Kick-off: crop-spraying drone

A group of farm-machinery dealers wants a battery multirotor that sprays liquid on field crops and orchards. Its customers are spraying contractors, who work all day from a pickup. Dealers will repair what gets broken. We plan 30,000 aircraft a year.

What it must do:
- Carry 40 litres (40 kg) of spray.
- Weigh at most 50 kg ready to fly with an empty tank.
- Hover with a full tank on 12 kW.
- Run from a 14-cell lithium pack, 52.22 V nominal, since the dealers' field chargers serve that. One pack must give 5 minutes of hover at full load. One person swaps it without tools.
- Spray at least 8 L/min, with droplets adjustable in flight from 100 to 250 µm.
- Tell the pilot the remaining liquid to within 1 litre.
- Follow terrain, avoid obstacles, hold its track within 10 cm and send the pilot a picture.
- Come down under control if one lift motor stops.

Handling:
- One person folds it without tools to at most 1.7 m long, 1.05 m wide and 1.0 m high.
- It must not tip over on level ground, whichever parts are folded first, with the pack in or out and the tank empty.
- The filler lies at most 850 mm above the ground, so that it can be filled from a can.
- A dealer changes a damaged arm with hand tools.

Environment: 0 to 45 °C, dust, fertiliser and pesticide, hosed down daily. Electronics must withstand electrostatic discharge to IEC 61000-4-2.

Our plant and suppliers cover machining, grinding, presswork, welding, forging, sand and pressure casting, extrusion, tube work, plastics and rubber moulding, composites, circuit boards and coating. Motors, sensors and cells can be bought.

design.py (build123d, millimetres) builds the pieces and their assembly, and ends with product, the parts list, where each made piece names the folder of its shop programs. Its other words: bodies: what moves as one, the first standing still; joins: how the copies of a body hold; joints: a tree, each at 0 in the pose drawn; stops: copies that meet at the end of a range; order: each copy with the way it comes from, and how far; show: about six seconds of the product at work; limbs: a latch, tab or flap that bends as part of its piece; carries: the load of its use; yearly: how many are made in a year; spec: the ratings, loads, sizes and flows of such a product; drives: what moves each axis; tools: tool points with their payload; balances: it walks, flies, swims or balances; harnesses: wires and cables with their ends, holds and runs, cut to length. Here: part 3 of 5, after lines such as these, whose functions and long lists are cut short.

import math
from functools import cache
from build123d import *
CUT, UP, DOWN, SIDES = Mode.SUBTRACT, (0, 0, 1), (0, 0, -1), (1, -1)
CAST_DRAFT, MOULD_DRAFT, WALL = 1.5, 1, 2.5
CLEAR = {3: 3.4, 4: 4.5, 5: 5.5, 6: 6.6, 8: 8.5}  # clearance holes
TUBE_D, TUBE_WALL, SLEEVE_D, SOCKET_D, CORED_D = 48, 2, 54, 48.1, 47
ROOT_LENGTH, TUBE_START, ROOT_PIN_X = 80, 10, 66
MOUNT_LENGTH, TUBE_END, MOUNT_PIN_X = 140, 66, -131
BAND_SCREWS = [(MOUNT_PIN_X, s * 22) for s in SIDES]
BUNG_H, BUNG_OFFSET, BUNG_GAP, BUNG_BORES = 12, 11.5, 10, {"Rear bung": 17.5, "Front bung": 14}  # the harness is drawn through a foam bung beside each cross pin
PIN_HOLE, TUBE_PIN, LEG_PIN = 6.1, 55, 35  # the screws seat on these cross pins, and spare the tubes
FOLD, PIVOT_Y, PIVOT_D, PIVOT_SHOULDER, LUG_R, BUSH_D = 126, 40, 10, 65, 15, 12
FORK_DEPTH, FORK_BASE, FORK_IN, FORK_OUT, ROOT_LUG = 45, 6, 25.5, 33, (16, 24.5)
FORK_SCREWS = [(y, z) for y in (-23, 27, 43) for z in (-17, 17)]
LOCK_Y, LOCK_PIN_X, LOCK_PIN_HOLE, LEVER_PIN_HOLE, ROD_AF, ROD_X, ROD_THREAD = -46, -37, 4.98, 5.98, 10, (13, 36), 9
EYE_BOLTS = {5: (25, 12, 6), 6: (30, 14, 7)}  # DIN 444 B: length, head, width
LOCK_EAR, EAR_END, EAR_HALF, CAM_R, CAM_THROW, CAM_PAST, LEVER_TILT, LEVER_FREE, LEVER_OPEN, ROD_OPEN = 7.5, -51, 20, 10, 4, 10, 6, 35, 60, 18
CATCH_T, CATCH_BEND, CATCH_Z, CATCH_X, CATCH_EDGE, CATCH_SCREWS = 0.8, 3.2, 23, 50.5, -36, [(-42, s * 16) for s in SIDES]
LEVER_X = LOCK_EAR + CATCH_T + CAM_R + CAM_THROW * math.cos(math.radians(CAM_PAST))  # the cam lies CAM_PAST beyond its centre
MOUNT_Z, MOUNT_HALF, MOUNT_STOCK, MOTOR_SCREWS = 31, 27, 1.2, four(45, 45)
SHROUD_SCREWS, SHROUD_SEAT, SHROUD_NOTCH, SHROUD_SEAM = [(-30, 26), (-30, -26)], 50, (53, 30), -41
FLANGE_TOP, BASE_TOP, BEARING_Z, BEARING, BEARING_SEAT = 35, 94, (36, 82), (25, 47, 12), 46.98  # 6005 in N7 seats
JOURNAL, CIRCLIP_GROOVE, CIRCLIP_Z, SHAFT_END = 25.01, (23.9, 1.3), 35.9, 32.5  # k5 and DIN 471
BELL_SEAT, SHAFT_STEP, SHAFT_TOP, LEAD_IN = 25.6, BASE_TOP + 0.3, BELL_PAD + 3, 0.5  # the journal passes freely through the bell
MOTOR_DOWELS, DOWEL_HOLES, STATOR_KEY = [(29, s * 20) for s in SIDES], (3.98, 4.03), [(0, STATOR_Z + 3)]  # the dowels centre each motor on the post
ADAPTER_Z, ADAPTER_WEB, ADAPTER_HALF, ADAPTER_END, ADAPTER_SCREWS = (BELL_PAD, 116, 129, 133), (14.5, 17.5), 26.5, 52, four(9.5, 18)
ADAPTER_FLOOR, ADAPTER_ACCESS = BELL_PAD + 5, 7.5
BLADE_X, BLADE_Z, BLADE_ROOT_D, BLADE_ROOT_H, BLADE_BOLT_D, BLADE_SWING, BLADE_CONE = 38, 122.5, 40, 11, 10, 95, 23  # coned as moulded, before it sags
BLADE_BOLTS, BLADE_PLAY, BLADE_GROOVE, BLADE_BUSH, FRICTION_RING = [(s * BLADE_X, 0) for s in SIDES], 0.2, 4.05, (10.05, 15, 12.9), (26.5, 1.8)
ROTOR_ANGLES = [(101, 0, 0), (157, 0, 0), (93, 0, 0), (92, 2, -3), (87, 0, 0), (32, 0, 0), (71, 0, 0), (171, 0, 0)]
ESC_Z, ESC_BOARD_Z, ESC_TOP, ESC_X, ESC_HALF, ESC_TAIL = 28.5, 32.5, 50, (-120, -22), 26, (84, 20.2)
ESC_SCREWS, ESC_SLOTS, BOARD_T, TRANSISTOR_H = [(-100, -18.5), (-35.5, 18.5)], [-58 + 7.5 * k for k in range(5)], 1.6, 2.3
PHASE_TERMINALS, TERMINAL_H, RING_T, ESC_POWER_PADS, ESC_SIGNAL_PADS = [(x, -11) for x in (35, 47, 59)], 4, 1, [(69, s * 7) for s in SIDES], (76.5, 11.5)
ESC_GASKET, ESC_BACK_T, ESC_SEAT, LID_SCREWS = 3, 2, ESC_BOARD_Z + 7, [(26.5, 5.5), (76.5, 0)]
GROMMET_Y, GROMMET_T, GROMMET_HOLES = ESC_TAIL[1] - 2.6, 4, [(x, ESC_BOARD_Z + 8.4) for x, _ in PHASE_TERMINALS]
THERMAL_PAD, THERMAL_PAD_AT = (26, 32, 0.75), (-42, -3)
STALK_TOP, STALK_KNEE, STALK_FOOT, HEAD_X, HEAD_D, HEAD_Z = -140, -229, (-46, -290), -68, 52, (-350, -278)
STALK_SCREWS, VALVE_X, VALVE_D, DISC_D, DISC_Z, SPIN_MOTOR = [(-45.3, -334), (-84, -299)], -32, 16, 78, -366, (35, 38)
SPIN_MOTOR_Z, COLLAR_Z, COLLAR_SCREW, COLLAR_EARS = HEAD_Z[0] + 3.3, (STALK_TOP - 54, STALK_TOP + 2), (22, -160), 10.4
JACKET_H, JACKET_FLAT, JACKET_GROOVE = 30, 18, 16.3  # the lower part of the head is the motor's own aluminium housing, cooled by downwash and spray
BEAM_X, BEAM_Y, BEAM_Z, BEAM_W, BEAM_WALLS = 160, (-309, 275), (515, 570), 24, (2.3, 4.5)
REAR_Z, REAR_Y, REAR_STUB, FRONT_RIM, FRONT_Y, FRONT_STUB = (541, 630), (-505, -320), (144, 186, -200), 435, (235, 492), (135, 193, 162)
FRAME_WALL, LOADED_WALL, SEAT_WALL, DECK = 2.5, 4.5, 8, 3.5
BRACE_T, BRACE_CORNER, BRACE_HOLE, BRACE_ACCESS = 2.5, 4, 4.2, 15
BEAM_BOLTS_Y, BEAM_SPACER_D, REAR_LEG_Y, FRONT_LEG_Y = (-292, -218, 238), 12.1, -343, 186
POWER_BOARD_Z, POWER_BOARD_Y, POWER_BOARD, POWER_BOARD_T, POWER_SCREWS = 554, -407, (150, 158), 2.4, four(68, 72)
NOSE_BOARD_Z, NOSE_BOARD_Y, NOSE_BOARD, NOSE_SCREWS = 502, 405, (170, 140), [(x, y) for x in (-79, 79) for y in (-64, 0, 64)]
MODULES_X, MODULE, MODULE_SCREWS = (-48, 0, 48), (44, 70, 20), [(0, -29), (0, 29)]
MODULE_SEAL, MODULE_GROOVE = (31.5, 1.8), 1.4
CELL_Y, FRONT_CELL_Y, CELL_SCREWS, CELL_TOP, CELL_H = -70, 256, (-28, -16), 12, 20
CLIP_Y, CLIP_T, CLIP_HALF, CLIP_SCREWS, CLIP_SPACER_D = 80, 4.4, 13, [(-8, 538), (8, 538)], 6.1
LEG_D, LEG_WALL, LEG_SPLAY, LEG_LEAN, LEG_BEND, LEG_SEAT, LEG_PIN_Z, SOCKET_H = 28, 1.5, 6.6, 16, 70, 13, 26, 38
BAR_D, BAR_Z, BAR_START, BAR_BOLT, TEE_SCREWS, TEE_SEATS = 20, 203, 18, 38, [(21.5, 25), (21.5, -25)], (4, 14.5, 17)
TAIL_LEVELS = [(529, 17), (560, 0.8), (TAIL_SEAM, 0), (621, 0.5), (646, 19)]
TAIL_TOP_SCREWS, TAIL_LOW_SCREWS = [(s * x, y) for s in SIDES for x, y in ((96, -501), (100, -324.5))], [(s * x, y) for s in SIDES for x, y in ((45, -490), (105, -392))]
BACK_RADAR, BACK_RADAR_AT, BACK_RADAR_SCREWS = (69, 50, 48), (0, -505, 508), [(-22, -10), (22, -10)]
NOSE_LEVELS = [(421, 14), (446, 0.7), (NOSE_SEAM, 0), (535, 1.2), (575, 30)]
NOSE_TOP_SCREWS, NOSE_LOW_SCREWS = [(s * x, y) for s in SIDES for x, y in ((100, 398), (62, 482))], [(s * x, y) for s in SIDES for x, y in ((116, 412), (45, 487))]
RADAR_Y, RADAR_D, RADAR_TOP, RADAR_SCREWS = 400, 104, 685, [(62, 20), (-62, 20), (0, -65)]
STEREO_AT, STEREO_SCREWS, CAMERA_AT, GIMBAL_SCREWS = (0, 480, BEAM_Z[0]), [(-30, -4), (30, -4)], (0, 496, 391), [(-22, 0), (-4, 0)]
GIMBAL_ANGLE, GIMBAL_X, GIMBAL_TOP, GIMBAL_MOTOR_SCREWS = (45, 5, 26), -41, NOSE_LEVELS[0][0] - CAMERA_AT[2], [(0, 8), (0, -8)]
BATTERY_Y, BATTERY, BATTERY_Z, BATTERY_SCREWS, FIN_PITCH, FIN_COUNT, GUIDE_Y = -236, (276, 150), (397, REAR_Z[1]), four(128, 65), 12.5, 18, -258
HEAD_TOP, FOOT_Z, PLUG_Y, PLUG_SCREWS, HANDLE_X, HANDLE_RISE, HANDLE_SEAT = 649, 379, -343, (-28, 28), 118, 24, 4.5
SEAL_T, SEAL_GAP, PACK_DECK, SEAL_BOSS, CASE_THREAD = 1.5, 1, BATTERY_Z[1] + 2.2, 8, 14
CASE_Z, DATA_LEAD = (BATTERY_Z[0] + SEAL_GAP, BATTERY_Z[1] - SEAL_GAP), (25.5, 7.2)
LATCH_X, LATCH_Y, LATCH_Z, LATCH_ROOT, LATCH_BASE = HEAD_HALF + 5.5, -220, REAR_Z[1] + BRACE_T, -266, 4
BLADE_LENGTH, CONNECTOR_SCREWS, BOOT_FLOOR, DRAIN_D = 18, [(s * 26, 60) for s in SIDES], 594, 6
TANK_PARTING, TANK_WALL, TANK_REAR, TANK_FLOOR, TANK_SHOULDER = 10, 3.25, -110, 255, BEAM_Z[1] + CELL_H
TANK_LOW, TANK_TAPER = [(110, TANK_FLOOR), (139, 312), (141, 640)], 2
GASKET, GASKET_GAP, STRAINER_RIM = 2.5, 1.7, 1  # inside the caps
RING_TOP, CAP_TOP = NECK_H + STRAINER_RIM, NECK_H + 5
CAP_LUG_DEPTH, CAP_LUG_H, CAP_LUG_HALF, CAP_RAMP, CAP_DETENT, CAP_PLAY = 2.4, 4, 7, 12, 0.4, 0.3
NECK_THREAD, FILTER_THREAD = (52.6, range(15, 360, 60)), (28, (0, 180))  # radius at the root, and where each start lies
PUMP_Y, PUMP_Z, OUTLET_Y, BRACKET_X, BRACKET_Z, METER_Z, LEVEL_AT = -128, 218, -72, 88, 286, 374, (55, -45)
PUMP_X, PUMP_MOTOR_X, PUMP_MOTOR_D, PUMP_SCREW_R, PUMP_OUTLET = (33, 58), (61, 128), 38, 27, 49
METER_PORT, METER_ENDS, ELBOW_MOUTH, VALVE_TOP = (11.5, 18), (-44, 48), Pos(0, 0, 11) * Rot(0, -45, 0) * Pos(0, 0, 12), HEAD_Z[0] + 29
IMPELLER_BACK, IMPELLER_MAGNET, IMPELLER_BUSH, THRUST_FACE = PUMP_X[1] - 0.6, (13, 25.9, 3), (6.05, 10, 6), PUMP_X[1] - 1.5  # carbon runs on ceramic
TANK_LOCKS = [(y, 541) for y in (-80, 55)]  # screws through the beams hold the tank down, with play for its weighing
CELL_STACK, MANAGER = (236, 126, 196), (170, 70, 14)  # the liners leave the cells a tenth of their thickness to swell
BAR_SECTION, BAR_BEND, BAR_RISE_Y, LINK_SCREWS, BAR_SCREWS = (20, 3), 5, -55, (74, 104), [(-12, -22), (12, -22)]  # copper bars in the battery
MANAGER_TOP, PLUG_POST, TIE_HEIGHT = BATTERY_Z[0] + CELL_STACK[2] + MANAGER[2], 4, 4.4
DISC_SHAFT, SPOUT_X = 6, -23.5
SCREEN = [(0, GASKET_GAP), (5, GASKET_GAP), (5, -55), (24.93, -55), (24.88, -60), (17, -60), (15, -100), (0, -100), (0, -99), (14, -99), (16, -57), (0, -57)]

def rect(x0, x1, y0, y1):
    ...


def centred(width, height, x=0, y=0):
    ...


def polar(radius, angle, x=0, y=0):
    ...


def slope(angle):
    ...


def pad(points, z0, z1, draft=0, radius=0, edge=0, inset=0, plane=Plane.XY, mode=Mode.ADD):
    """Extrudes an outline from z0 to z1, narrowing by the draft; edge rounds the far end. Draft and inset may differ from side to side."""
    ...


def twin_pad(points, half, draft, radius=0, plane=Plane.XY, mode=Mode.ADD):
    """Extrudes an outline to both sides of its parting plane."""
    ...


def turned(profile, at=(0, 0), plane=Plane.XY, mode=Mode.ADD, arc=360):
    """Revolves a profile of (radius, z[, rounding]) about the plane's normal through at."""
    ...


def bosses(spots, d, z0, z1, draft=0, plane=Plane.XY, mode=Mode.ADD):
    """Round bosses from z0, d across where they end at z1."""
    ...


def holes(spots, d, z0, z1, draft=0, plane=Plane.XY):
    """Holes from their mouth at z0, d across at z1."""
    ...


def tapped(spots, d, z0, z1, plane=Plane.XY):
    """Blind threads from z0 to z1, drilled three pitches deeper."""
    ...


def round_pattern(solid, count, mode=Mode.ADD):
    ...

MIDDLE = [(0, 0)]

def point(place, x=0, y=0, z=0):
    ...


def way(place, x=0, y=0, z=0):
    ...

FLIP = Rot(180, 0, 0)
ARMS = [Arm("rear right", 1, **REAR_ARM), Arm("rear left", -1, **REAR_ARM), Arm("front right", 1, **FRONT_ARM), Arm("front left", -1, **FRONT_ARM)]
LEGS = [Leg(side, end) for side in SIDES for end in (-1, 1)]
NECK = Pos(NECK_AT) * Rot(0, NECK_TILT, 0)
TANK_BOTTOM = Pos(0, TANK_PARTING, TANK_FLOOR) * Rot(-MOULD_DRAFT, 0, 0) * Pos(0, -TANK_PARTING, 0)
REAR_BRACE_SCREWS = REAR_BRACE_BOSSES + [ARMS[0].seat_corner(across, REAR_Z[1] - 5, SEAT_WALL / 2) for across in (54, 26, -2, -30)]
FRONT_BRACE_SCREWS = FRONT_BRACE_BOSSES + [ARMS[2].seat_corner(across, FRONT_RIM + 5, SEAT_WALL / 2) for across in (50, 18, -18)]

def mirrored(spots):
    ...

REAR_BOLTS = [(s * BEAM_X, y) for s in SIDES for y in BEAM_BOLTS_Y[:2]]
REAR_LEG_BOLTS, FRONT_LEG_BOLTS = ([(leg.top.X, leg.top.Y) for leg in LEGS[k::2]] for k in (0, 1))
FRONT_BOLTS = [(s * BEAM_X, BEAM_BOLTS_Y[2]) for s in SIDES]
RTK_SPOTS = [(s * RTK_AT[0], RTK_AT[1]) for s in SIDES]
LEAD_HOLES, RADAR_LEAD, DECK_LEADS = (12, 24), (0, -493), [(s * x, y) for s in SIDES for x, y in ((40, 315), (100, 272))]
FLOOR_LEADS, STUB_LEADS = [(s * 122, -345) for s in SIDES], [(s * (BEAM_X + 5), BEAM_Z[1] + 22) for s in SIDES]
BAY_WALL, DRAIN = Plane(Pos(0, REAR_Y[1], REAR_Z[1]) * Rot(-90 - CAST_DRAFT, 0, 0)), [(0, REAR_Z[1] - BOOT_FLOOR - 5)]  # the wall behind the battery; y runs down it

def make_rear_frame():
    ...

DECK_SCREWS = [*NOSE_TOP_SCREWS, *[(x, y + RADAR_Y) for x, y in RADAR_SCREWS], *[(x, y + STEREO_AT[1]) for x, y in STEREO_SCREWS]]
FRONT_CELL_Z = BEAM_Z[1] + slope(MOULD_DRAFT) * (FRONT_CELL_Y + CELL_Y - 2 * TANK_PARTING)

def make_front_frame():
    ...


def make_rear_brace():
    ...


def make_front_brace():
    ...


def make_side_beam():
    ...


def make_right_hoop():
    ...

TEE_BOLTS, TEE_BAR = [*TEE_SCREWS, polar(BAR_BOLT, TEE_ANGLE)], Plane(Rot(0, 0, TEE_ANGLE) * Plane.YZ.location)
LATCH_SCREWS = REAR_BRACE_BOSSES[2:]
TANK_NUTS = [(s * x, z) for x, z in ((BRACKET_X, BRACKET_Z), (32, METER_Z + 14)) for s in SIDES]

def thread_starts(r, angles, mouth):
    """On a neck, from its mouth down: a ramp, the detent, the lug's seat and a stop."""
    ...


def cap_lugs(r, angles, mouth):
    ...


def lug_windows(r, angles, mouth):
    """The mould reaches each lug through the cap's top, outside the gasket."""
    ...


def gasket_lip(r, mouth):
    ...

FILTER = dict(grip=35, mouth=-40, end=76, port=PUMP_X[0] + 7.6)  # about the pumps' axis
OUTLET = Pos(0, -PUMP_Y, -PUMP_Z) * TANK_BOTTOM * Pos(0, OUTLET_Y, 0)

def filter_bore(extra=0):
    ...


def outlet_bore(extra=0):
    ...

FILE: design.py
def make_filter_housing():
    with BuildPart() as housing:
        turned([(0, -FILTER["mouth"]), (FILTER_THREAD[0], -FILTER["mouth"]), (FILTER_THREAD[0], -FILTER["mouth"] - 13), (26.8, -FILTER["end"], 4), (0, -FILTER["end"] - 1)], plane=Plane.XZ)
        thread_starts(*FILTER_THREAD, Plane.XZ.offset(-FILTER["mouth"]).location)
        turned([(0, -20), (12, -20), (12, -3), (17, -2.5), (17, -0.5), (12.03, 0), (12.03, 3), (0, 3)], plane=Plane(OUTLET))  # spigot in the tank's floor
        for side in SIDES:
            bosses(MIDDLE, 19.4, 0, side * (FILTER["port"] - 2.7), 0.6, Plane.YZ)
            bosses(MIDDLE, 16.8, 0, side * FILTER["port"], 0.6, Plane.YZ)  # carries the O-ring
        for side in SIDES:
            holes(MIDDLE, 12, side * FILTER["port"], 0, 0.6, Plane.YZ)
        add([filter_bore(), outlet_bore()], mode=CUT)
    return housing.part


def make_filter_cap():
    r, top = FILTER_THREAD[0] + CAP_LUG_DEPTH + CAP_PLAY, GASKET_GAP + WALL
    with BuildPart() as cap:  # z from the housing's mouth outward
        turned([(0, top), (r + 2.2, top, 1.5), (r + 2.5, -12), (r + 0.15, -12), (r, GASKET_GAP), (0, GASKET_GAP)])
        round_pattern(pad(rect(r + 1, FILTER["grip"], -1.5, 1.5), -12, top - 1.5, 1.5, mode=Mode.PRIVATE), 10)
        pad(centred(44, 3), top, 12, 2, 1)
        turned([(13, top), (15, top), (14.8, top + 3.5), (13.2, top + 3.5)])
        gasket_lip(25, 0)
        add(cap_lugs(*FILTER_THREAD, 0))
        add(lug_windows(*FILTER_THREAD, 0), mode=CUT)
    return cap.part


PUMP_SCREWS = [polar(PUMP_SCREW_R, a) for a in (30, 150, 270)]
PUMP_FLANGE = [(*polar(r, a + da), k) for a in (30, 150, 270) for r, da, k in ((32.5, -9, 4), (32.5, 9, 4), (27.5, 60, 20))]


def pump_outlet_bore(extra=0):
    return turned([(0, 5), (3.8, 5), (3.8 + (27 + extra) * slope(0.6), 32 + extra), (0, 32 + extra)], (PUMP_OUTLET, 0), Plane.ZX, Mode.PRIVATE)


def make_pump_housing():
    start, end = PUMP_X
    with BuildPart() as housing:  # z along the pump's axis from the aircraft's middle, y up
        turned([(0, start), (12.5, start), (12.7, start + 8), (20.7, start + 8, 2), (21, end), (0, end)])
        pad(PUMP_FLANGE, end, end - 4, MOULD_DRAFT)
        bosses(PUMP_SCREWS, 6.5, end, end - 10, MOULD_DRAFT)
        pad(rect(-6.8, 6.8, 15, 32), end, PUMP_OUTLET - 6.5, [1, 1, 0, 1], 2)
        turned([(0, start), (9.9, start), (9.81, start + 8), (6, start + 8), (6, start + 10.5), (18.2, start + 10.5), (18.5, end - 1.5), (21, end - 1.5), (21, end), (0, end)], mode=CUT)
        add(pump_outlet_bore(), mode=CUT)
        holes(PUMP_SCREWS, 2.2, end, end - 10, 0.5)
    return housing.part


def make_pump_wall():
    end = PUMP_X[1]
    with BuildPart() as wall:  # keeps the liquid from the motor and carries the ceramic spindle on its peg
        pad(PUMP_FLANGE, end, PUMP_MOTOR_X[0], MOULD_DRAFT)
        holes(MIDDLE, 30, PUMP_MOTOR_X[0], end + 1.5, 3)
        bosses(MIDDLE, 3.9, end, end - 9, 0.5)
        holes(PUMP_SCREWS, 3.2, end, PUMP_MOTOR_X[0])
    return wall.part


def make_impeller():
    back, seat, shoulder = IMPELLER_BACK, IMPELLER_BUSH[1] / 2 - 0.03, THRUST_FACE - 0.05 - IMPELLER_BUSH[2]
    with BuildPart() as impeller:  # the shoulder in its hub passes the magnets' pull to the bush
        turned([(seat, back), (6.4, back), (6.45, back - 3), (13, back - 3), (13, back), (15, back), (15.1, back - 3), (17, back - 3), (17, back - 5), (6.5, back - 5),
                (6.3, shoulder - 1.2), (3.6, shoulder - 1.2), (3.7, shoulder), (seat, shoulder)])
        round_pattern(pad(rect(8, 16.8, -0.9, 0.9), back - 5, PUMP_X[0] + 10.9, MOULD_DRAFT, mode=Mode.PRIVATE), 6)
    return impeller.part


def pump_bracket_moulding():
    wall, top = TANK_REAR - PUMP_Y - 0.8, BRACKET_Z - PUMP_Z + 8
    r = PUMP_MOTOR_D / 2
    with BuildPart() as bracket:  # about the pump's axis
        turned([(0, -8), (r + 3, -8), (r + 3.2, 0), (r + 3, 8), (0, 8)], plane=Plane.YZ)
        pad(rect(wall - 4, wall, 8, top + 15), -8, 8, [1, 0, 1, 0], plane=Plane.YZ)
        twin_pad([(wall - 1, top - 16), (wall - 8, top - 16), (-r - 8, 12), (-r - 8, -10), (-6, -r - 16), (6, -r - 16), (wall - 1, 0)], 2, 2, 2, Plane.YZ)
        twin_pad(rect(-6, 6, -r - 18, -r - 14), 7, MOULD_DRAFT, 1, Plane.YZ)  # keeps the pump off the ground when the empty tank is set down
        turned([(0, -8), (r + 0.12, -8), (r + 0.04, 0), (r + 0.12, 8), (0, 8)], plane=Plane.YZ, mode=CUT)
    return bracket.part


def make_pump_bracket():
    with BuildPart() as bracket:
        add(pump_bracket_moulding())
        holes([(0, BRACKET_Z - PUMP_Z)], CLEAR[5], 0, -30, plane=Plane.XZ)
    return bracket.part


# ---------------------------------------------------------------- bought parts

KEY = {3: 2.5, 4: 3, 5: 4, 6: 5, 8: 6}
CAP_HEAD, BUTTON_HEAD = {3: 5.5, 4: 7, 5: 8.5, 6: 10, 8: 13}, {3: 5.7, 4: 7.6, 5: 9.5}
NUTS, WASHER = {3: (5.5, 2.4, 4), 4: (7, 3.2, 5), 5: (8, 4.7, 6.2), 8: (13, 6.8, 9.2)}, (8.4, 16, 1.6)


def hexagon(across, z0, z1, mode=Mode.ADD):
    pad([polar(across / math.sqrt(3), 60 * k) for k in range(6)], z0, z1, mode=mode)


def make_standard(name):
    """A screw, nut, washer or pin by the name of its standard."""
    kind, size = name.split()
    d, *rest = [float(v) for v in size.lstrip("M").split("x")]
    r, length = d / 2, rest[0] if rest else 0
    shank = [(0, -length), (0.76 * r, -length), (r, 0.24 * r - length), (r, 0)]
    with BuildPart() as part:
        if kind == "ISO4762":
            turned([*shank, (CAP_HEAD[d] / 2, 0), (CAP_HEAD[d] / 2, d), (0, d)])
            hexagon(KEY[d], d, 0.45 * d, CUT)
        elif kind == "ISO7380":
            turned([*shank, (BUTTON_HEAD[d] / 2, 0), (0.85 * d, 0.25 * d), (0.45 * d, 0.55 * d), (0, 0.55 * d)])
            hexagon(0.62 * d, 0.55 * d, 0.2 * d, CUT)
        elif kind == "TAPPING":
            turned([(0, -length), (0.3, -length), (r, 0.8 * d - length), (r, 0), (0.95 * d, 0), (0.95 * d, 0.48 * d), (0.62 * d, 0.83 * d), (0, 0.83 * d)])
            for slot in (centred(d, 0.6), centred(0.6, d)):
                pad(slot, 0.83 * d, 0.4 * d, mode=CUT)
        elif kind == "ISO10511":
            across, high, top = NUTS[d]
            hexagon(across, 0, high)
            bosses(MIDDLE, 0.8 * across, high, top, 15)
            holes(MIDDLE, d, 0, top)
        elif kind == "ISO4035":
            hexagon(NUTS[d][0], 0, r)
            holes(MIDDLE, d, 0, r)
        elif kind == "ISO7089":
            add(make_ring(*WASHER))
        else:
            bosses(MIDDLE, d, 0, length)
    return part.part


def make_ring(bore, d, high):
    with BuildPart() as ring:
        turned(rect(bore / 2, d / 2, 0, high))
    return ring.part


def make_o_ring(bore, cord):
    with BuildPart() as ring:
        Torus((bore + cord) / 2, cord / 2)
    return ring.part


def make_circlip():
    r = CIRCLIP_GROOVE[0] / 2
    with BuildPart() as clip:  # DIN 471
        with BuildSketch():
            with Locations((0, 0.6)):
                Circle(r + 2.4)
            with Locations((0, -r - 1.2)):
                RectangleRounded(12.2, 5.4, 1.5)
                Rectangle(4.2, 10, mode=CUT)
            Circle(r, mode=CUT)
            with Locations((-4.1, -r - 1.8), (4.1, -r - 1.8)):
                Circle(1, mode=CUT)
        extrude(amount=1.2)
    return clip.part


def make_cross_pin(length):
    with BuildPart() as pin:
        bosses(MIDDLE, PIN_HOLE - 0.1, -length / 2, length / 2)
        for side in SIDES:
            tapped(MIDDLE, 4, side * length / 2, side * (length / 2 - 10))
    return pin.part


def make_pivot_bush():
    with BuildPart() as bush:
        turned([(5.02, 1), (9, 1), (9, 0), (BUSH_D / 2, 0), (BUSH_D / 2, -10.4), (5.8, -11), (5.02, -11)])
    return bush.part


def make_eye_bolt(d):
    length, head, width = EYE_BOLTS[d]
    with BuildPart() as bolt:
        bosses(MIDDLE, head, -width / 2, width / 2)
        bosses(MIDDLE, d, 0, -length, plane=Plane.YZ)
        holes(MIDDLE, d + 0.05, -width, width)
    return bolt.part


def make_pivot_bolt():
    r = PIVOT_D / 2 - 0.015
    with BuildPart() as bolt:  # ISO 7379
        turned([(0, -PIVOT_SHOULDER - 13), (4, -PIVOT_SHOULDER - 13), (4, -PIVOT_SHOULDER), (r, -PIVOT_SHOULDER), (r, 0), (8, 0), (8, 7), (0, 7)])
        hexagon(5, 7, 2.8, CUT)
    return bolt.part


def make_blade_bolt():
    grip, r = ADAPTER_Z[3] - ADAPTER_Z[1], BLADE_BOLT_D / 2 - 0.025
    with BuildPart() as bolt:
        turned([(0, -grip - 8), (4, -grip - 8), (4, -grip), (r, -grip), (r, 0), (8, 0), (8, 2.5), (7, 3.5), (0, 3.5)])
        hexagon(5, 3.5, 0, CUT)
    return bolt.part


def make_arm_tube(arm):
    with BuildPart() as tube:
        turned(rect(TUBE_D / 2 - TUBE_WALL, TUBE_D / 2, TUBE_START, arm.length - TUBE_END), plane=Plane.YZ)
        holes([(ROOT_PIN_X, 0)], PIN_HOLE, -30, 30)
        holes([(MOUNT_PIN_X, 0)], PIN_HOLE, -30, 30, plane=Plane(arm.hinge.inverse() * arm.escs[0]))
    return tube.part


def make_block(size, screws=(), d=0, radius=3):
    """A sealed unit that stands on z = 0, with holes for its screws."""
    with BuildPart() as unit:
        pad(centred(*size[:2]), 0, size[2], radius=radius, edge=radius / 2)
        if screws:
            holes(screws, d, 0, size[2])
    return unit.part


def make_module():
    with BuildPart() as module:
        add(make_block((*MODULE[:2], 13), MODULE_SCREWS, CLEAR[3]))
        turned(rect(MODULE_SEAL[0] / 2 + 0.1, MODULE_SEAL[0] / 2 + 2.6, 0, MODULE_GROOVE), mode=CUT)  # an O-ring seals its contacts
        for k in range(-3, 4):
            pad(centred(1.6, 46, 5.5 * k), 13, MODULE[2])
    return module.part


def make_load_cell():
    with BuildPart() as cell:
        pad([(-34, 0), (-10, 0), (-10, 2), (9, 2), (9, CELL_TOP), (-34, CELL_TOP)], -10, 10, plane=Plane.XZ)
        turned([(0, CELL_TOP), (6, CELL_TOP), (6, CELL_H - WALL - 0.3), (2, CELL_H - WALL), (0, CELL_H - WALL)])
        holes([(-6, 7)], 6, -10, 10, plane=Plane.XZ)
        holes([(x, 0) for x in CELL_SCREWS], CLEAR[3], 0, CELL_TOP)
    return cell.part


def make_radar():
    top = RADAR_TOP - BEAM_Z[0]
    with BuildPart() as radar:
        turned([(0, 0), (40, 0), (40, 44), (RADAR_D / 2, 52), (RADAR_D / 2, 82), (RADAR_D / 2 - 2, 84), (RADAR_D / 2 - 4, top, 22), (0, top)])
        pad([(1.2 * x, 1.2 * y) for x, y in RADAR_SCREWS], 0, 4, radius=7)
        holes(RADAR_SCREWS, CLEAR[4], 0, 4)
    return radar.part


def make_back_radar():
    with BuildPart() as radar:
        pad(centred(*BACK_RADAR[:2]), 0, -BACK_RADAR[2], radius=3, edge=2)
        tapped(BACK_RADAR_SCREWS, 4, 0, -9)
    return radar.part


def make_stereo_camera():
    with BuildPart() as camera:
        pad(rect(-49, 49, 0, 29), -8, -50, radius=6, edge=2, plane=Plane.XZ)
        pad(rect(-49, 49, -33, 8), -22, -50, radius=4, edge=2, plane=Plane.XZ)
        pad(rect(-38, 38, -11, 10), 0, 4)
        holes(STEREO_SCREWS, CLEAR[4], 0, 4)
        holes([(-35, 15), (35, 15)], 10, -50, -47, 40, Plane.XZ)  # lenses
        holes([(-28, -17), (28, -17)], 16, -50, -47, 40, Plane.XZ)  # spotlights
    return camera.part


def make_pilot_camera():
    with BuildPart() as camera:
        pad(centred(34, 30), 15, -15, radius=6, edge=3, plane=Plane.XZ)
        turned([(0, -15), (10, -15), (10, -21), (8, -21), (6, -19), (0, -20)], plane=Plane.XZ)
        turned([(0, -16), (11, -16), (11, -23.9), (3, -23.9), (3, -33), (0, -33)], plane=Plane.YZ)  # the gimbal motor's rotor
    return camera.part


def make_gimbal_stator():
    with BuildPart() as stator:
        add(make_ring(6.05, 24, 12))
        holes([(-z, y) for y, z in GIMBAL_MOTOR_SCREWS], 3, 0, 6)
    return stator.part


CELL_POSTS, MANAGER_POSTS = [(s * LINK_SCREWS[1], 0) for s in SIDES], [*[(s * LINK_SCREWS[0], 0) for s in SIDES], *BAR_SCREWS]
PLUG_POSTS = [(x, 0) for x, _ in BAR_SCREWS]

def make_cell_stack():
    with BuildPart() as stack:
        pad(centred(CELL_STACK[0] - 6, CELL_STACK[1] - 1), 0, CELL_STACK[2])
        for k in range(14):
            pad(centred(CELL_STACK[0], CELL_STACK[1] / 14 - 0.6, 0, CELL_STACK[1] * (k - 6.5) / 14), 0, CELL_STACK[2] - 4)
        bosses(CELL_POSTS, 18, CELL_STACK[2], CELL_STACK[2] + MANAGER[2])
        tapped(CELL_POSTS, 5, CELL_STACK[2] + MANAGER[2], CELL_STACK[2] + MANAGER[2] - 8)
    return stack.part


def make_battery_manager():
    with BuildPart() as manager:
        add(make_block(MANAGER))
        tapped(MANAGER_POSTS, 5, MANAGER[2], MANAGER[2] - 8)
    return manager.part


def make_position_antenna():
    with BuildPart() as antenna:
        turned([(0, -8), (2, -8), (2, 0), (13, 0), (13, 47, 4), (0, 47)])
    return antenna.part


SOCKET_AT = Pos(0, PLUG_Y, POWER_BOARD_Z + POWER_BOARD_T)
SOCKET_FEET = Plane(SOCKET_AT.inverse() * BAY_WALL.offset(-LOADED_WALL).location)


def make_battery_socket():
    high = 42
    with BuildPart() as socket:  # screwed to the frame; its sprung contacts follow the blades over the guides' play
        pad(centred(66, 22), 0, high, radius=3)
        bosses(CONNECTOR_SCREWS, 10, -8, 0, plane=SOCKET_FEET)
        tapped(CONNECTOR_SCREWS, 4, 0, -9, SOCKET_FEET)
        for k in range(-3, 4):
            pad(centred(4, 16.6, 8 * k), high, high - BLADE_LENGTH - 2, mode=CUT)
            pad(centred(6.4, 19, 8 * k), high, high - 2, 30, mode=CUT)
    return socket.part


def make_battery_plug():
    low = POWER_BOARD_Z + POWER_BOARD_T + 42.5 - BATTERY_Z[1]
    with BuildPart() as plug:
        pad(centred(66, 22), 0, -4, radius=3)
        pad(centred(50, 20), -4, low)
        for k in range(-3, 4):
            pad(centred(1.5, 14, 8 * k), low, low - BLADE_LENGTH)
        holes([(x, 0) for x in PLUG_SCREWS], 3.2, 0, -4)
        bosses(PLUG_POSTS, 18, 0, PLUG_POST)
        tapped(PLUG_POSTS, 5, PLUG_POST, PLUG_POST - 8)
    return plug.part


def make_flow_meter():
    with BuildPart() as meter:  # z out of the tank's wall, y up
        pad(rect(-23, 23, -24, 34), 0.8, 28, radius=3, edge=2)
        pad(rect(-26, 26, -28, -24), 0.8, 30)
        pad(rect(-39, 39, 7, 21), 0.8, 4, radius=6)
        holes([(x, z - METER_Z) for x, z in TANK_NUTS[2:]], CLEAR[5], 0, 4)
        ports = [(s * METER_PORT[0], METER_PORT[1]) for s in SIDES]
        bosses(ports, 15, -METER_ENDS[0], -METER_ENDS[1], plane=Plane.XZ)
        holes(ports, 6, -METER_ENDS[0], -METER_ENDS[1], plane=Plane.XZ)
    return meter.part


def make_turned(profile):
    with BuildPart() as part:
        turned(profile)
    return part.part


def make_elbow():
    with BuildPart() as elbow:  # stem along z, mouth toward -x
        bosses(MIDDLE, 8.03, 0, -9, 0.6)
        bosses(MIDDLE, 12, 0, 12)
        bosses(MIDDLE, 14, -17, 0, plane=Plane(ELBOW_MOUTH))
        holes(MIDDLE, 5.5, -9, 12)
        holes(MIDDLE, 6, 0, -14, plane=Plane(ELBOW_MOUTH))
    return elbow.part


def make_cable_bush(hole):
    r = hole / 2
    return make_turned([(r - 0.9, 1), (r + 1.5, 1), (r + 1.5, 0), (r + 0.15, 0), (r + 0.15, -4), (r - 0.4, -4.6), (r - 0.9, -4.6)])


def make_bung(bore):
    with BuildPart() as bung:
        bosses(MIDDLE, TUBE_D - 2 * TUBE_WALL + 0.6, -BUNG_H / 2, BUNG_H / 2)
        holes([(BUNG_OFFSET, 0)], bore, -BUNG_H, BUNG_H)
    return bung.part


def make_tie_mount():
    with BuildPart() as mount:  # the cable lies along x
        pad(centred(13, 13), 0, 1.2, radius=1.5)
        pad(centred(9, 5), 1.2, TIE_HEIGHT)
        pad(centred(5, 5), 1.2, TIE_HEIGHT - 1.2, mode=CUT)
    return mount.part


def make_pump_motor():
    start, end = PUMP_MOTOR_X
    r = PUMP_MOTOR_D / 2
    with BuildPart() as motor:
        turned([(0, start), (r + 2, start), (r + 2, BRACKET_X - 8), (r, BRACKET_X - 8), (r, end), (r - 8, end + 11, 2), (0, end + 11)])
        pad(PUMP_FLANGE, start, start + 3)
        holes(MIDDLE, 30, start, start + 7)
        holes(MIDDLE, 5.05, start, start + 40)
        holes(PUMP_SCREWS, 3.2, start, start + 3)
    return motor.part


def make_disc_motor():
    r, (d, top) = HEAD_D / 2, SPIN_MOTOR
    with BuildPart() as motor:
        turned([(3.03, -3), (r, -1.6, 3), (r, JACKET_H), (JACKET_GROOVE, JACKET_H - 0.1), (JACKET_GROOVE, JACKET_H + 2), (d / 2, JACKET_H + 2), (d / 2, top), (0, top), (0, 29), (3.03, 29)])
        split(bisect_by=Plane.YZ.offset(JACKET_FLAT - 0.1), keep=Keep.BOTTOM)  # the flat keeps it from turning
        for side in SIDES:
            bosses([(8, 4), (8, JACKET_H - 5)], 4, side * 20, side * (r - 0.2), plane=Plane.XZ)  # heads of the housing's screws
    return motor.part


def make_disc_shaft():
    with BuildPart() as shaft:
        bosses(MIDDLE, DISC_SHAFT, DISC_Z + 7, HEAD_Z[0] + 31)
        pad(rect(DISC_SHAFT / 2 - 0.6, 4, -4, 4), DISC_Z + 7, DISC_Z + 14.5, mode=CUT)
        tapped(MIDDLE, 3, DISC_Z + 7, DISC_Z + 13)
    return shaft.part


def make_drip_valve():
    low, mouth = HEAD_Z[0], [(SPOUT_X, 0)]
    with BuildPart() as valve:
        turned([(0, low - 7.2), (VALVE_D / 2 - 0.05, low - 7.2), (VALVE_D / 2 - 0.05, low + 24), (9, low + 24), (9, VALVE_TOP), (0, VALVE_TOP)])
        pad(rect(SPOUT_X - 3.5, 0, -3.5, 3.5), low - 0.2, low - 7.2, radius=2)
        bosses(mouth, 6.6, low - 7.2, low - 11)  # the spout reaches into the eye of the disc
        holes(MIDDLE, 6, VALVE_TOP, low - 6.3)
        holes([(0, low - 3.7)], 4.8, SPOUT_X, 0, plane=Plane.YZ)
        holes(mouth, 5, low - 11, low - 1.1)
    return valve.part


def make_filter_screen():
    with BuildPart() as screen:
        turned(SCREEN)
        holes([polar(10.5, 60 * k) for k in range(6)], 8, -54, -58)
    return screen.part


def make_switch_nut():
    with BuildPart() as nut:
        hexagon(22, 0, 3)
        holes(MIDDLE, 19, 0, 3)
    return nut.part


# ---------------------------------------------------------------- where each copy stands

def on(places, *local):
    """Each local place in each of the places."""
    return [place * spot for place in places for spot in local]


def spread(spots, z, turn=Location(), shift=(0, 0)):
    return [Pos(x + shift[0], y + shift[1], z) * turn for x, y in spots]


def both_ends(places, length):
    return on(places, Pos(0, 0, length / 2), FLIP * Pos(0, 0, length / 2))


def tank_side(side, y, z):
    """A place on the tank's drafted flank, facing outward."""
    (x0, z0), (x1, z1) = TANK_LOW[1:]
    lean, draft = (x1 - x0) / (z1 - z0), slope(TANK_TAPER if y > TANK_PARTING else -MOULD_DRAFT)
    return Plane((side * (x0 + lean * (z - z0) - draft * (y - TANK_PARTING)), y, z), z_dir=(side, draft, -lean)).location


HOME, HALF_TURN, TO_X, TO_REAR = [Location()], Rot(0, 0, 180), Rot(0, 90, 0), Rot(90, 0, 0)
HINGES, RODS, PODS = [arm.hinge for arm in ARMS], [arm.rod for arm in ARMS], [arm.pod for arm in ARMS]
MOTORS, ESCS = [m for arm in ARMS for m in arm.motors], [e for arm in ARMS for e in arm.escs]
ROTORS = [arm.pod * Rot(0, 0, ROTOR_ANGLES[2 * k + low][0]) * Rot(180 * low, 0, 0) for k, arm in enumerate(ARMS) for low in (0, 1)]
SENSE = [-arm.hand * s for arm in ARMS for s in SIDES]  # 1: anticlockwise from above
BLADES = [rotor * Rot(0, 0, 180 * b) * Pos(BLADE_X, 0, BLADE_Z) * Rot(180 * (k % 2), 0, 0) * Rot(0, 0, ROTOR_ANGLES[k][1 + b]) for k, rotor in enumerate(ROTORS) for b in (0, 1)]
PIVOTS, SOCKETS, TEES = on(HINGES, Pos(0, PIVOT_Y)), [leg.socket for leg in LEGS], [leg.tee for leg in LEGS]
PACK, PUMP_SET, GIMBAL = [Pos(0, BATTERY_Y)], [Pos(0, PUMP_Y, PUMP_Z)], [Pos(CAMERA_AT)]
PUMPS = on(PUMP_SET, Plane.YZ.location, HALF_TURN * Plane.YZ.location)
CELLS = [*spread([(s * BEAM_X, CELL_Y) for s in SIDES], BEAM_Z[1], Rot(0, 0, 90)), Pos(0, FRONT_CELL_Y, FRONT_CELL_Z)]
MODULES = spread([(x, NOSE_BOARD_Y + 8) for x in MODULES_X], NOSE_BOARD_Z - BOARD_T, FLIP)
TANK_WALL_AT = Pos(0, TANK_REAR) * TO_REAR
BEAM_SEATS, OVER_WASHER = spread(REAR_BOLTS, BEAM_Z[0], FLIP) + spread(FRONT_BOLTS + FRONT_LEG_BOLTS, BEAM_Z[1]), Pos(0, 0, WASHER[2])
BOTH_HANDS = [Location(), Pos(0, 0, BRACE_T) * Rot(0, 180, 0)]
TUBE_PINS, LEG_PINS = [p for arm in ARMS for p in (arm.hinge * Pos(ROOT_PIN_X, 0), arm.escs[0] * Pos(MOUNT_PIN_X, 0))], on(SOCKETS, Pos(0, 0, -LEG_PIN_Z) * TO_X)
BUNGS = [p for arm in ARMS for p in (arm.hinge * Pos(ROOT_PIN_X - BUNG_GAP, 0) * Rot(90, 0, 0) * Rot(0, -90, 0), arm.tip * Pos(MOUNT_PIN_X + BUNG_GAP, 0) * TO_X * HALF_TURN)]

AT = {
    "Rear frame": HOME, "Front frame": HOME, "Side beam": [Pos(s * BEAM_X, 0) for s in SIDES],
    "Beam bolt": spread(REAR_BOLTS, BEAM_Z[1] + DECK) + spread(FRONT_BOLTS, BEAM_Z[0] - DECK, FLIP),
    "Beam spacer": spread(REAR_BOLTS + FRONT_BOLTS + FRONT_LEG_BOLTS, BEAM_Z[0]), "Beam washer": BEAM_SEATS, "Beam nut": on(BEAM_SEATS[:6], OVER_WASHER),
    "Rear brace": on([Pos(0, 0, REAR_Z[1])], *BOTH_HANDS), "Front brace": on([Pos(0, 0, FRONT_RIM - BRACE_T)], *BOTH_HANDS),
    "Brace screw": spread([spot for spot in mirrored(REAR_BRACE_SCREWS) if spot not in LATCH_SCREWS], REAR_Z[1] + BRACE_T) + spread(mirrored(FRONT_BRACE_SCREWS), FRONT_RIM - BRACE_T, FLIP),
    "Right hoop": HOME, "Left hoop": HOME, "Leg socket": SOCKETS,
    "Leg pin": LEG_PINS, "Socket screw": both_ends(LEG_PINS, LEG_PIN),
    "Rear leg bolt": spread(REAR_LEG_BOLTS, REAR_Z[0] + 2 * DECK), "Front leg bolt": on(BEAM_SEATS[6:], OVER_WASHER),
    "Crossbar": [Plane((0, leg.tee.position.Y, BAR_Z), (1, 0, 0), way(leg.tee, z=1)).location for leg in LEGS[:2]],
    "Tee half A": TEES, "Tee half B": TEES,
    "Tee screw": on(TEES, *spread(TEE_SCREWS, TEE_SEATS[0])), "Bar screw": on(TEES, *spread(TEE_BOLTS[2:], TEE_SEATS[1])), "Leg screw": on(TEES, Pos(0, 0, TEE_SEATS[2])),
    "Tee nut": on(TEES, *spread(TEE_SCREWS, -TEE_SEATS[0], FLIP * Rot(0, 0, 30)), *spread(TEE_BOLTS[2:], -TEE_SEATS[1], FLIP), FLIP * Pos(0, 0, TEE_SEATS[2])),
    "Arm clip": [Pos(0, CLIP_Y), Pos(0, CLIP_Y) * HALF_TURN],
    "Hinge fork": HINGES, "Fork screw": on(HINGES, *[Pos(FORK_BASE - FORK_DEPTH, y, z) * TO_X for y, z in FORK_SCREWS]),
    "Arm sensor": on(HINGES, Pos(-FORK_DEPTH, -30) * Rot(0, 0, -1.2) * Pos(FORK_DEPTH - 9, 0) * Rot(-90, 0, 0)),
    "Pivot bolt": on(PIVOTS, Pos(0, 0, FORK_OUT)), "Pivot washer": on(PIVOTS, FLIP * Pos(0, 0, FORK_OUT)), "Pivot nut": on(PIVOTS, FLIP * Pos(0, 0, FORK_OUT) * OVER_WASHER),
    "Lock pin": on(RODS, Pos(0, 0, -10)), "Rod eye": on(RODS, HALF_TURN), "Lock rod": RODS, "Rod nut": on(RODS, Pos(ROD_X[0], 0) * TO_X * FLIP), "Eye bolt": on(HINGES, Pos(LEVER_X, LOCK_Y)),
    "Lock lever": [arm.lever for arm in ARMS], "Lever pin": on(HINGES, Pos(LEVER_X, LOCK_Y, -12)),
    "Arm root": HINGES, "Pivot bush": both_ends(PIVOTS, 2 * ROOT_LUG[1]), "Safety catch": HINGES, "Catch screw": on(HINGES, *[Pos(LOCK_EAR + CATCH_T, y, z) * TO_X for y, z in CATCH_SCREWS]),
    **{f"{arm.name.capitalize()} tube": [arm.hinge] for arm in ARMS},
    "Tube pin": TUBE_PINS, "Tube screw": both_ends(TUBE_PINS, TUBE_PIN), "Band screw": on(ESCS, *spread(BAND_SCREWS, TUBE_PIN / 2)), "Rear bung": BUNGS[:4], "Front bung": BUNGS[4:],
    "Motor mount": PODS, "Post": PODS, "Pod shroud": MOTORS, "Shroud screw": on(MOTORS, *on([TO_REAR], *spread(SHROUD_SCREWS, SHROUD_SEAT + WALL))),
    "Controller back": ESCS, "Controller board": on(ESCS, Pos(0, 0, ESC_BOARD_Z)), "Controller case": ESCS,
    "Thermal pad": on(ESCS, Pos(*THERMAL_PAD_AT, ESC_BOARD_Z + BOARD_T + TRANSISTOR_H)), "Controller screw": on(ESCS, *spread(ESC_SCREWS, ESC_SEAT)), "Lid screw": on(ESCS, *spread(LID_SCREWS, ESC_SEAT)),
    "Controller gasket": on(ESCS, Pos(0, 0, (ESC_Z + ESC_BACK_T + ESC_BOARD_Z - ESC_GASKET) / 2)), "Phase grommet": on(ESCS, Pos(0, GROMMET_Y + GROMMET_T) * TO_REAR),
    "Phase terminal": on(ESCS, *spread(PHASE_TERMINALS, ESC_BOARD_Z + BOARD_T)), "Phase screw": on(ESCS, *spread(PHASE_TERMINALS, ESC_BOARD_Z + BOARD_T + TERMINAL_H + RING_T)),
    "Motor base": MOTORS, "Stator": MOTORS, "Motor screw": on(MOTORS, *spread(MOTOR_SCREWS, FLANGE_TOP)),
    "Bearing outer ring": on(MOTORS, *[Pos(0, 0, z) for z in BEARING_Z]), "Bearing inner ring": on(ROTORS, *[Pos(0, 0, z) for z in BEARING_Z]),
    "Rotor shaft": ROTORS, "Circlip": on(ROTORS, Pos(0, 0, CIRCLIP_Z - 1.2)), "Rotor bell": ROTORS, "Magnet ring": ROTORS, "Motor cover": ROTORS,
    "Bearing spacer": on(ROTORS, Pos(0, 0, BEARING_Z[0] + BEARING[2])), "Shaft plug": on(ROTORS[::2], Pos(0, 0, SHAFT_TOP)),
    "Motor dowel": on(MOTORS, *spread(MOTOR_DOWELS, FLANGE_TOP - 8)), "Stator pin": on(MOTORS, Pos(23, *STATOR_KEY[0]) * TO_X),
    "Blade adapter": ROTORS, "Adapter screw": on(ROTORS, *spread(ADAPTER_SCREWS, ADAPTER_FLOOR)), "Blade bolt": on(ROTORS, *spread(BLADE_BOLTS, ADAPTER_Z[3])),
    "Blade washer": both_ends(BLADES, BLADE_ROOT_H), "Friction ring": on(BLADES, Pos(0, 0, (BLADE_GROOVE + BLADE_ROOT_H / 2) / 2)), "Blade bush": on(BLADES, Pos(0, 0, -BLADE_BUSH[2] / 2)),
    "Blade CCW": [place for k, place in enumerate(BLADES) if SENSE[k // 2] > 0], "Blade CW": [place for k, place in enumerate(BLADES) if SENSE[k // 2] < 0],
    "Stalk shell": PODS[:2], "Stalk lid": PODS[:2], "Stalk collar": PODS[:2], "Stalk screw": on(PODS[:2], *[Pos(x, 9, z) * Rot(-90, 0, 0) for x, z in STALK_SCREWS]),
    "Disc motor": on(PODS[:2], Pos(HEAD_X, 0, SPIN_MOTOR_Z)), "Drip valve": on(PODS[:2], Pos(VALVE_X, 0)),
    "Collar screw": on(PODS[:2], Pos(COLLAR_EARS / 2, *COLLAR_SCREW) * TO_X), "Collar nut": on(PODS[:2], Pos(-COLLAR_EARS / 2, *COLLAR_SCREW) * TO_X * FLIP),
    **dict.fromkeys(["Disc shaft", "Spray disc", "Disc ring"], on(PODS[:2], Pos(HEAD_X, 0))), "Disc screw": on(PODS[:2], Pos(HEAD_X, 0, DISC_Z - 5) * FLIP),
    "Antenna sleeve": PODS[2:], "Radio antenna": PODS[2:],
    "Power board": [Pos(0, POWER_BOARD_Y, POWER_BOARD_Z)], "Battery socket": [SOCKET_AT], "Socket boot": HOME, "Connector screw": on([BAY_WALL.location], *spread(CONNECTOR_SCREWS, 0)),
    "Battery latch": HOME, "Latch screw": spread(LATCH_SCREWS, LATCH_Z + LATCH_BASE),
    "Nose board": [Pos(0, NOSE_BOARD_Y, NOSE_BOARD_Z) * Rot(0, 180, 0)],
    "Board screw": spread(POWER_SCREWS, POWER_BOARD_Z + POWER_BOARD_T, shift=(0, POWER_BOARD_Y)) + spread(NOSE_SCREWS, NOSE_BOARD_Z - BOARD_T, FLIP, (0, NOSE_BOARD_Y)),
    "Radio module": MODULES[:1], "Avionics module": MODULES[1:2], "Spray module": MODULES[2:],
    "Module screw": on(MODULES, *spread(MODULE_SCREWS, 13)), "Module nut": on(MODULES, *spread(MODULE_SCREWS, -BOARD_T, FLIP)), "Module seal": on(MODULES, Pos(0, 0, MODULE_GROOVE / 2)),
    "Radar": [Pos(0, RADAR_Y, BEAM_Z[0])], "Stereo camera": [Pos(STEREO_AT)], "Sensor screw": spread(DECK_SCREWS[4:], BEAM_Z[0] + 4),
    "Position antenna": spread(RTK_SPOTS, REAR_Z[1]), "Small cable bush": spread([RADAR_LEAD], REAR_Z[0], FLIP),
    "Cable bush": spread(FLOOR_LEADS, REAR_Z[0], FLIP) + spread(DECK_LEADS, BEAM_Z[0]) + [Pos(x, REAR_STUB[2] - 0.7, z) * TO_REAR * FLIP for x, z in STUB_LEADS],
    "Tail hood": HOME, "Tail pan": HOME, "Nose hood": HOME, "Nose pan": HOME,
    "Cover screw": spread(TAIL_TOP_SCREWS, REAR_Z[1] + WALL) + spread(NOSE_TOP_SCREWS, BEAM_Z[0] + WALL) + spread(TAIL_LOW_SCREWS, REAR_Z[0] - WALL, FLIP) + spread(NOSE_LOW_SCREWS, FRONT_RIM - WALL, FLIP),
    "Back radar": [Pos(BACK_RADAR_AT)], "Radar bracket": [Pos(BACK_RADAR_AT)], "Radar screw": spread(BACK_RADAR_SCREWS, TAIL_LEVELS[0][0] + WALL, shift=BACK_RADAR_AT),
    "Camera bracket": GIMBAL, "Gimbal stator": on(GIMBAL, Pos(GIMBAL_X + GIMBAL_ANGLE[1], 0) * TO_X), "Pilot camera": GIMBAL,
    "Bracket screw": spread(GIMBAL_SCREWS, NOSE_LEVELS[0][0] + WALL, shift=CAMERA_AT), "Gimbal screw": on(GIMBAL, *[Pos(GIMBAL_X, y, z) * TO_X * FLIP for y, z in GIMBAL_MOTOR_SCREWS]),
    "Load cell": CELLS, "Cell screw": on(CELLS, *spread([(x, 0) for x in CELL_SCREWS], CELL_TOP)),
    "Tank saddle": [Pos(point(cell, z=CELL_H)) * Rot(math.copysign(MOULD_DRAFT, cell.position.Y), 0, cell.orientation.Z) for cell in CELLS],
    "Tank lug": [tank_side(s, *spot) for s in SIDES for spot in TANK_LOCKS], "Tank lock screw": [Pos(s * (BEAM_X + BEAM_W / 2), *spot) * Rot(0, 90 * s, 0) for s in SIDES for spot in TANK_LOCKS],
    "Tank": HOME, "Neck ring": [NECK], "Tank cap": [NECK * Pos(0, 0, STRAINER_RIM)], "Cap gasket": [NECK * Pos(0, 0, RING_TOP)], "Cap vent": [NECK * Pos(0, 0, STRAINER_RIM + CAP_TOP)],
    "Filler strainer": [NECK], "Tank nut": on([TANK_WALL_AT], *spread(TANK_NUTS, 0)),
    "Tank screw": on([TANK_WALL_AT], *spread(TANK_NUTS[:2], 4.8), *spread(TANK_NUTS[2:], 4)),
    **dict.fromkeys(["Level seal", "Level sensor"], [TANK_BOTTOM * Pos(*LEVEL_AT)]), "Flow meter": [TANK_WALL_AT * Pos(0, METER_Z)],
    "Filter housing": PUMP_SET, **dict.fromkeys(["Filter cap", "Filter screen"], on(PUMP_SET, Pos(0, FILTER["mouth"]) * TO_REAR)),
    "Filter gasket": on(PUMP_SET, Pos(0, FILTER["mouth"] + GASKET - GASKET_GAP) * TO_REAR),
    **dict.fromkeys(["Pump housing", "Pump wall", "Pump motor", "Pump rotor", "Impeller", "Pump spindle"], PUMPS), "Impeller bush": on(PUMPS, Pos(0, 0, THRUST_FACE - 0.05 - IMPELLER_BUSH[2])),
    "Impeller magnet": on(PUMPS, Pos(0, 0, IMPELLER_BACK - IMPELLER_MAGNET[2])), "Pump seal": on(PUMPS, Pos(0, 0, PUMP_X[1] - 0.75)), "Pump screw": on(PUMPS, *spread(PUMP_SCREWS, PUMP_MOTOR_X[0] + 3)),
    "Inlet seal": on(PUMPS, Pos(0, 0, FILTER["port"] - 1.4)), "Pump elbow": on(PUMP_SET, *[turn * Pos(PUMP_OUTLET, 0, 32) for turn in (HOME[0], HALF_TURN)]), "Pump bracket": on(PUMP_SET, *[Pos(s * BRACKET_X, 0) for s in SIDES]),
    **dict.fromkeys(["Battery case", "Battery deck", "Battery head", "Battery foot", "Battery handle"], PACK), "Battery bumper": on(PACK, HOME[0], HALF_TURN),
    "Case gasket": on(PACK, *[Pos(0, 0, z + (SEAL_GAP - SEAL_T) / 2) for z in (BATTERY_Z[0], CASE_Z[1])]), "Head gasket": on(PACK, Pos(0, 0, PACK_DECK + (SEAL_GAP - SEAL_T) / 2)),
    "Cell stack": on(PACK, Pos(0, 0, BATTERY_Z[0])), "Battery manager": on(PACK, Pos(0, 0, BATTERY_Z[0] + CELL_STACK[2])), "Battery switch": on(PACK, Pos(0, -52, HEAD_TOP + 11)),
    "Switch nut": on(PACK, Pos(0, -52, HEAD_TOP + 11 - WALL) * FLIP),
    "Case liner": on(PACK, *[turn * Pos(0, 0.3 - CELL_STACK[1] / 2, BATTERY_Z[0] + 96) * TO_REAR for turn in (HOME[0], HALF_TURN)]),
    "Battery plug": [Pos(0, PLUG_Y, BATTERY_Z[1])], "Plug screw": spread([(x, PLUG_Y) for x in PLUG_SCREWS], BATTERY_Z[1] - 4, FLIP),
    "Cell link": on(PACK, Pos(0, 0, MANAGER_TOP), Pos(0, 0, MANAGER_TOP) * HALF_TURN), "Plug bar": on(PACK, *spread(PLUG_POSTS, 0)),
    "Terminal screw": on(PACK, *spread(CELL_POSTS + MANAGER_POSTS, MANAGER_TOP + BAR_SECTION[1])) + spread(PLUG_POSTS, BATTERY_Z[1] + PLUG_POST + BAR_SECTION[1], shift=(0, PLUG_Y)),
    "Head screw": on(PACK, *spread(BATTERY_SCREWS, PACK_DECK + 3)), "Foot screw": on(PACK, *spread(BATTERY_SCREWS, FOOT_Z, FLIP)),
    "Handle screw": on(PACK, *spread([(s * HANDLE_X, 0) for s in SIDES], HEAD_TOP + 4.4)), "Handle nut": on(PACK, *spread([(s * HANDLE_X, 0) for s in SIDES], HEAD_TOP - HANDLE_SEAT, FLIP)),
}
AT["Clip screw"] = on(AT["Arm clip"], *[Pos(BEAM_X - BEAM_W / 2, *spot) * TO_X * FLIP for spot in CLIP_SCREWS])
AT["Clip spacer"] = on(AT["Clip screw"], FLIP)
AT["Clip nut"] = on(AT["Arm clip"], *[Pos(BEAM_X + BEAM_W / 2 + CLIP_T - 0.04, *spot) * TO_X for spot in CLIP_SCREWS])
# Tie mounts on the right: place, the way they face, and the way the cable runs; each has its like on the left
TIES = {**{f"beam {k}": ((BEAM_X + x, y, BEAM_Z[0]), DOWN, (0, 1, 0)) for k, (x, y) in enumerate(((-3, 70), (0, -90), (2, -250)), 1)},
        "hose": ((BEAM_X + BEAM_W / 2, -185, BEAM_Z[1] - 8), (1, 0, 0), (0, 1, 0)), "nose": ((62, 272, BEAM_Z[0] - DECK), DOWN, (1, 0, 0)),
        "pump": ((BEAM_X + 14, -258, BEAM_Z[1] + DECK), UP, (0, 1, 0)), "cell": ((BEAM_X, -150, BEAM_Z[1]), UP, (0, 1, 0)), "tank": ((BEAM_X - 2, -255, BEAM_Z[1] + DECK), UP, (0, 1, 0))}
TIES = {(name, s): Plane((s * x, y, z), along, (s * up[0], *up[1:])).location for name, ((x, y, z), up, along) in TIES.items() for s in SIDES}
TIES.update({(f"trunk {k}", 1): Plane((BEAM_X + BEAM_W / 2, y, BEAM_Z[1] - 7), (0, 1, 0), (1, 0, 0)).location for k, y in enumerate((-85, 15), 1)})
TIES.update({("bracket", s): Plane((s * BRACKET_X, TANK_REAR - 4.8, BRACKET_Z + 15), UP, (0, -1, 0)).location for s in SIDES})
TIES["meter", 1] = Plane((23, TANK_REAR - 14, METER_Z - 10), UP, (1, 0, 0)).location
AT["Tie mount"] = list(TIES.values())

# A screw without a lock nut has a locking patch, as have the eye bolts and the posts
STANDARD = {
    "Beam bolt": "ISO4762 M8x70", "Beam nut": "ISO10511 M8", "Beam washer": "ISO7089 M8", "Socket screw": "ISO7380 M4x8", "Rear leg bolt": "ISO4762 M8x20", "Front leg bolt": "ISO4762 M8x75",
    "Tee screw": "ISO4762 M4x14", "Bar screw": "ISO7380 M4x35", "Leg screw": "ISO7380 M4x40", "Tee nut": "ISO10511 M4", "Clip screw": "ISO7380 M4x35", "Clip nut": "ISO10511 M4", "Fork screw": "ISO4762 M6x14",
    "Brace screw": "ISO7380 M4x10", "Pivot washer": "ISO7089 M8", "Pivot nut": "ISO10511 M8", "Lock pin": "ISO2338 5x20", "Lever pin": "ISO2338 6x24", "Tube screw": "ISO7380 M4x8",
    "Collar screw": "ISO4762 M4x16", "Collar nut": "ISO10511 M4", "Disc screw": "ISO4762 M3x16",
    "Shroud screw": "ISO7380 M4x10", "Controller screw": "ISO4762 M3x16", "Motor screw": "ISO4762 M5x14", "Adapter screw": "ISO4762 M4x12", "Stalk screw": "TAPPING 2.9x19",
    "Board screw": "ISO4762 M3x8", "Module screw": "ISO4762 M3x20", "Module nut": "ISO10511 M3", "Sensor screw": "ISO4762 M4x12", "Cover screw": "ISO7380 M4x10", "Radar screw": "ISO7380 M4x30",
    "Bracket screw": "ISO7380 M4x8", "Gimbal screw": "ISO4762 M3x10", "Cell screw": "ISO4762 M3x16", "Tank screw": "ISO7380 M5x12", "Pump screw": "TAPPING 2.9x16", "Plug screw": "TAPPING 2.9x16",
    "Terminal screw": "ISO7380 M5x10", "Head screw": "ISO4762 M5x16", "Foot screw": "ISO7380 M5x30", "Handle screw": "ISO7380 M5x16", "Handle nut": "ISO10511 M5",
    "Band screw": "ISO7380 M3x6", "Motor dowel": "ISO2338 4x8", "Stator pin": "ISO2338 3x6", "Catch screw": "ISO7380 M3x6", "Rod nut": "ISO4035 M5", "Tank lock screw": "ISO4762 M5x30",
    "Latch screw": "ISO4762 M4x14", "Connector screw": "ISO7380 M4x12", "Phase screw": "ISO7380 M4x5", "Lid screw": "TAPPING 2.9x16",
}


def copies(piece, places):
    return [place * piece for place in places]


if __name__ == "__main__":
    assembly = Compound(children=[
        *copies(make_rear_frame(), AT["Rear frame"]),  # Rear frame
        *copies(make_front_frame(), AT["Front frame"]),  # Front frame
        *copies(make_side_beam(), AT["Side beam"]),  # Side beam
        *copies(make_standard(STANDARD["Beam bolt"]), AT["Beam bolt"]),  # Beam bolt
        *copies(make_ring(WASHER[0], BEAM_SPACER_D - 0.1, BEAM_Z[1] - BEAM_Z[0]), AT["Beam spacer"]),  # Beam spacer
        *copies(make_standard(STANDARD["Beam washer"]), AT["Beam washer"]),  # Beam washer
        *copies(make_standard(STANDARD["Beam nut"]), AT["Beam nut"]),  # Beam nut
        *copies(make_rear_brace(), AT["Rear brace"]),  # Rear brace
        *copies(make_front_brace(), AT["Front brace"]),  # Front brace
        *copies(make_standard(STANDARD["Brace screw"]), AT["Brace screw"]),  # Brace screw
        *copies(make_right_hoop(), AT["Right hoop"]),  # Right hoop
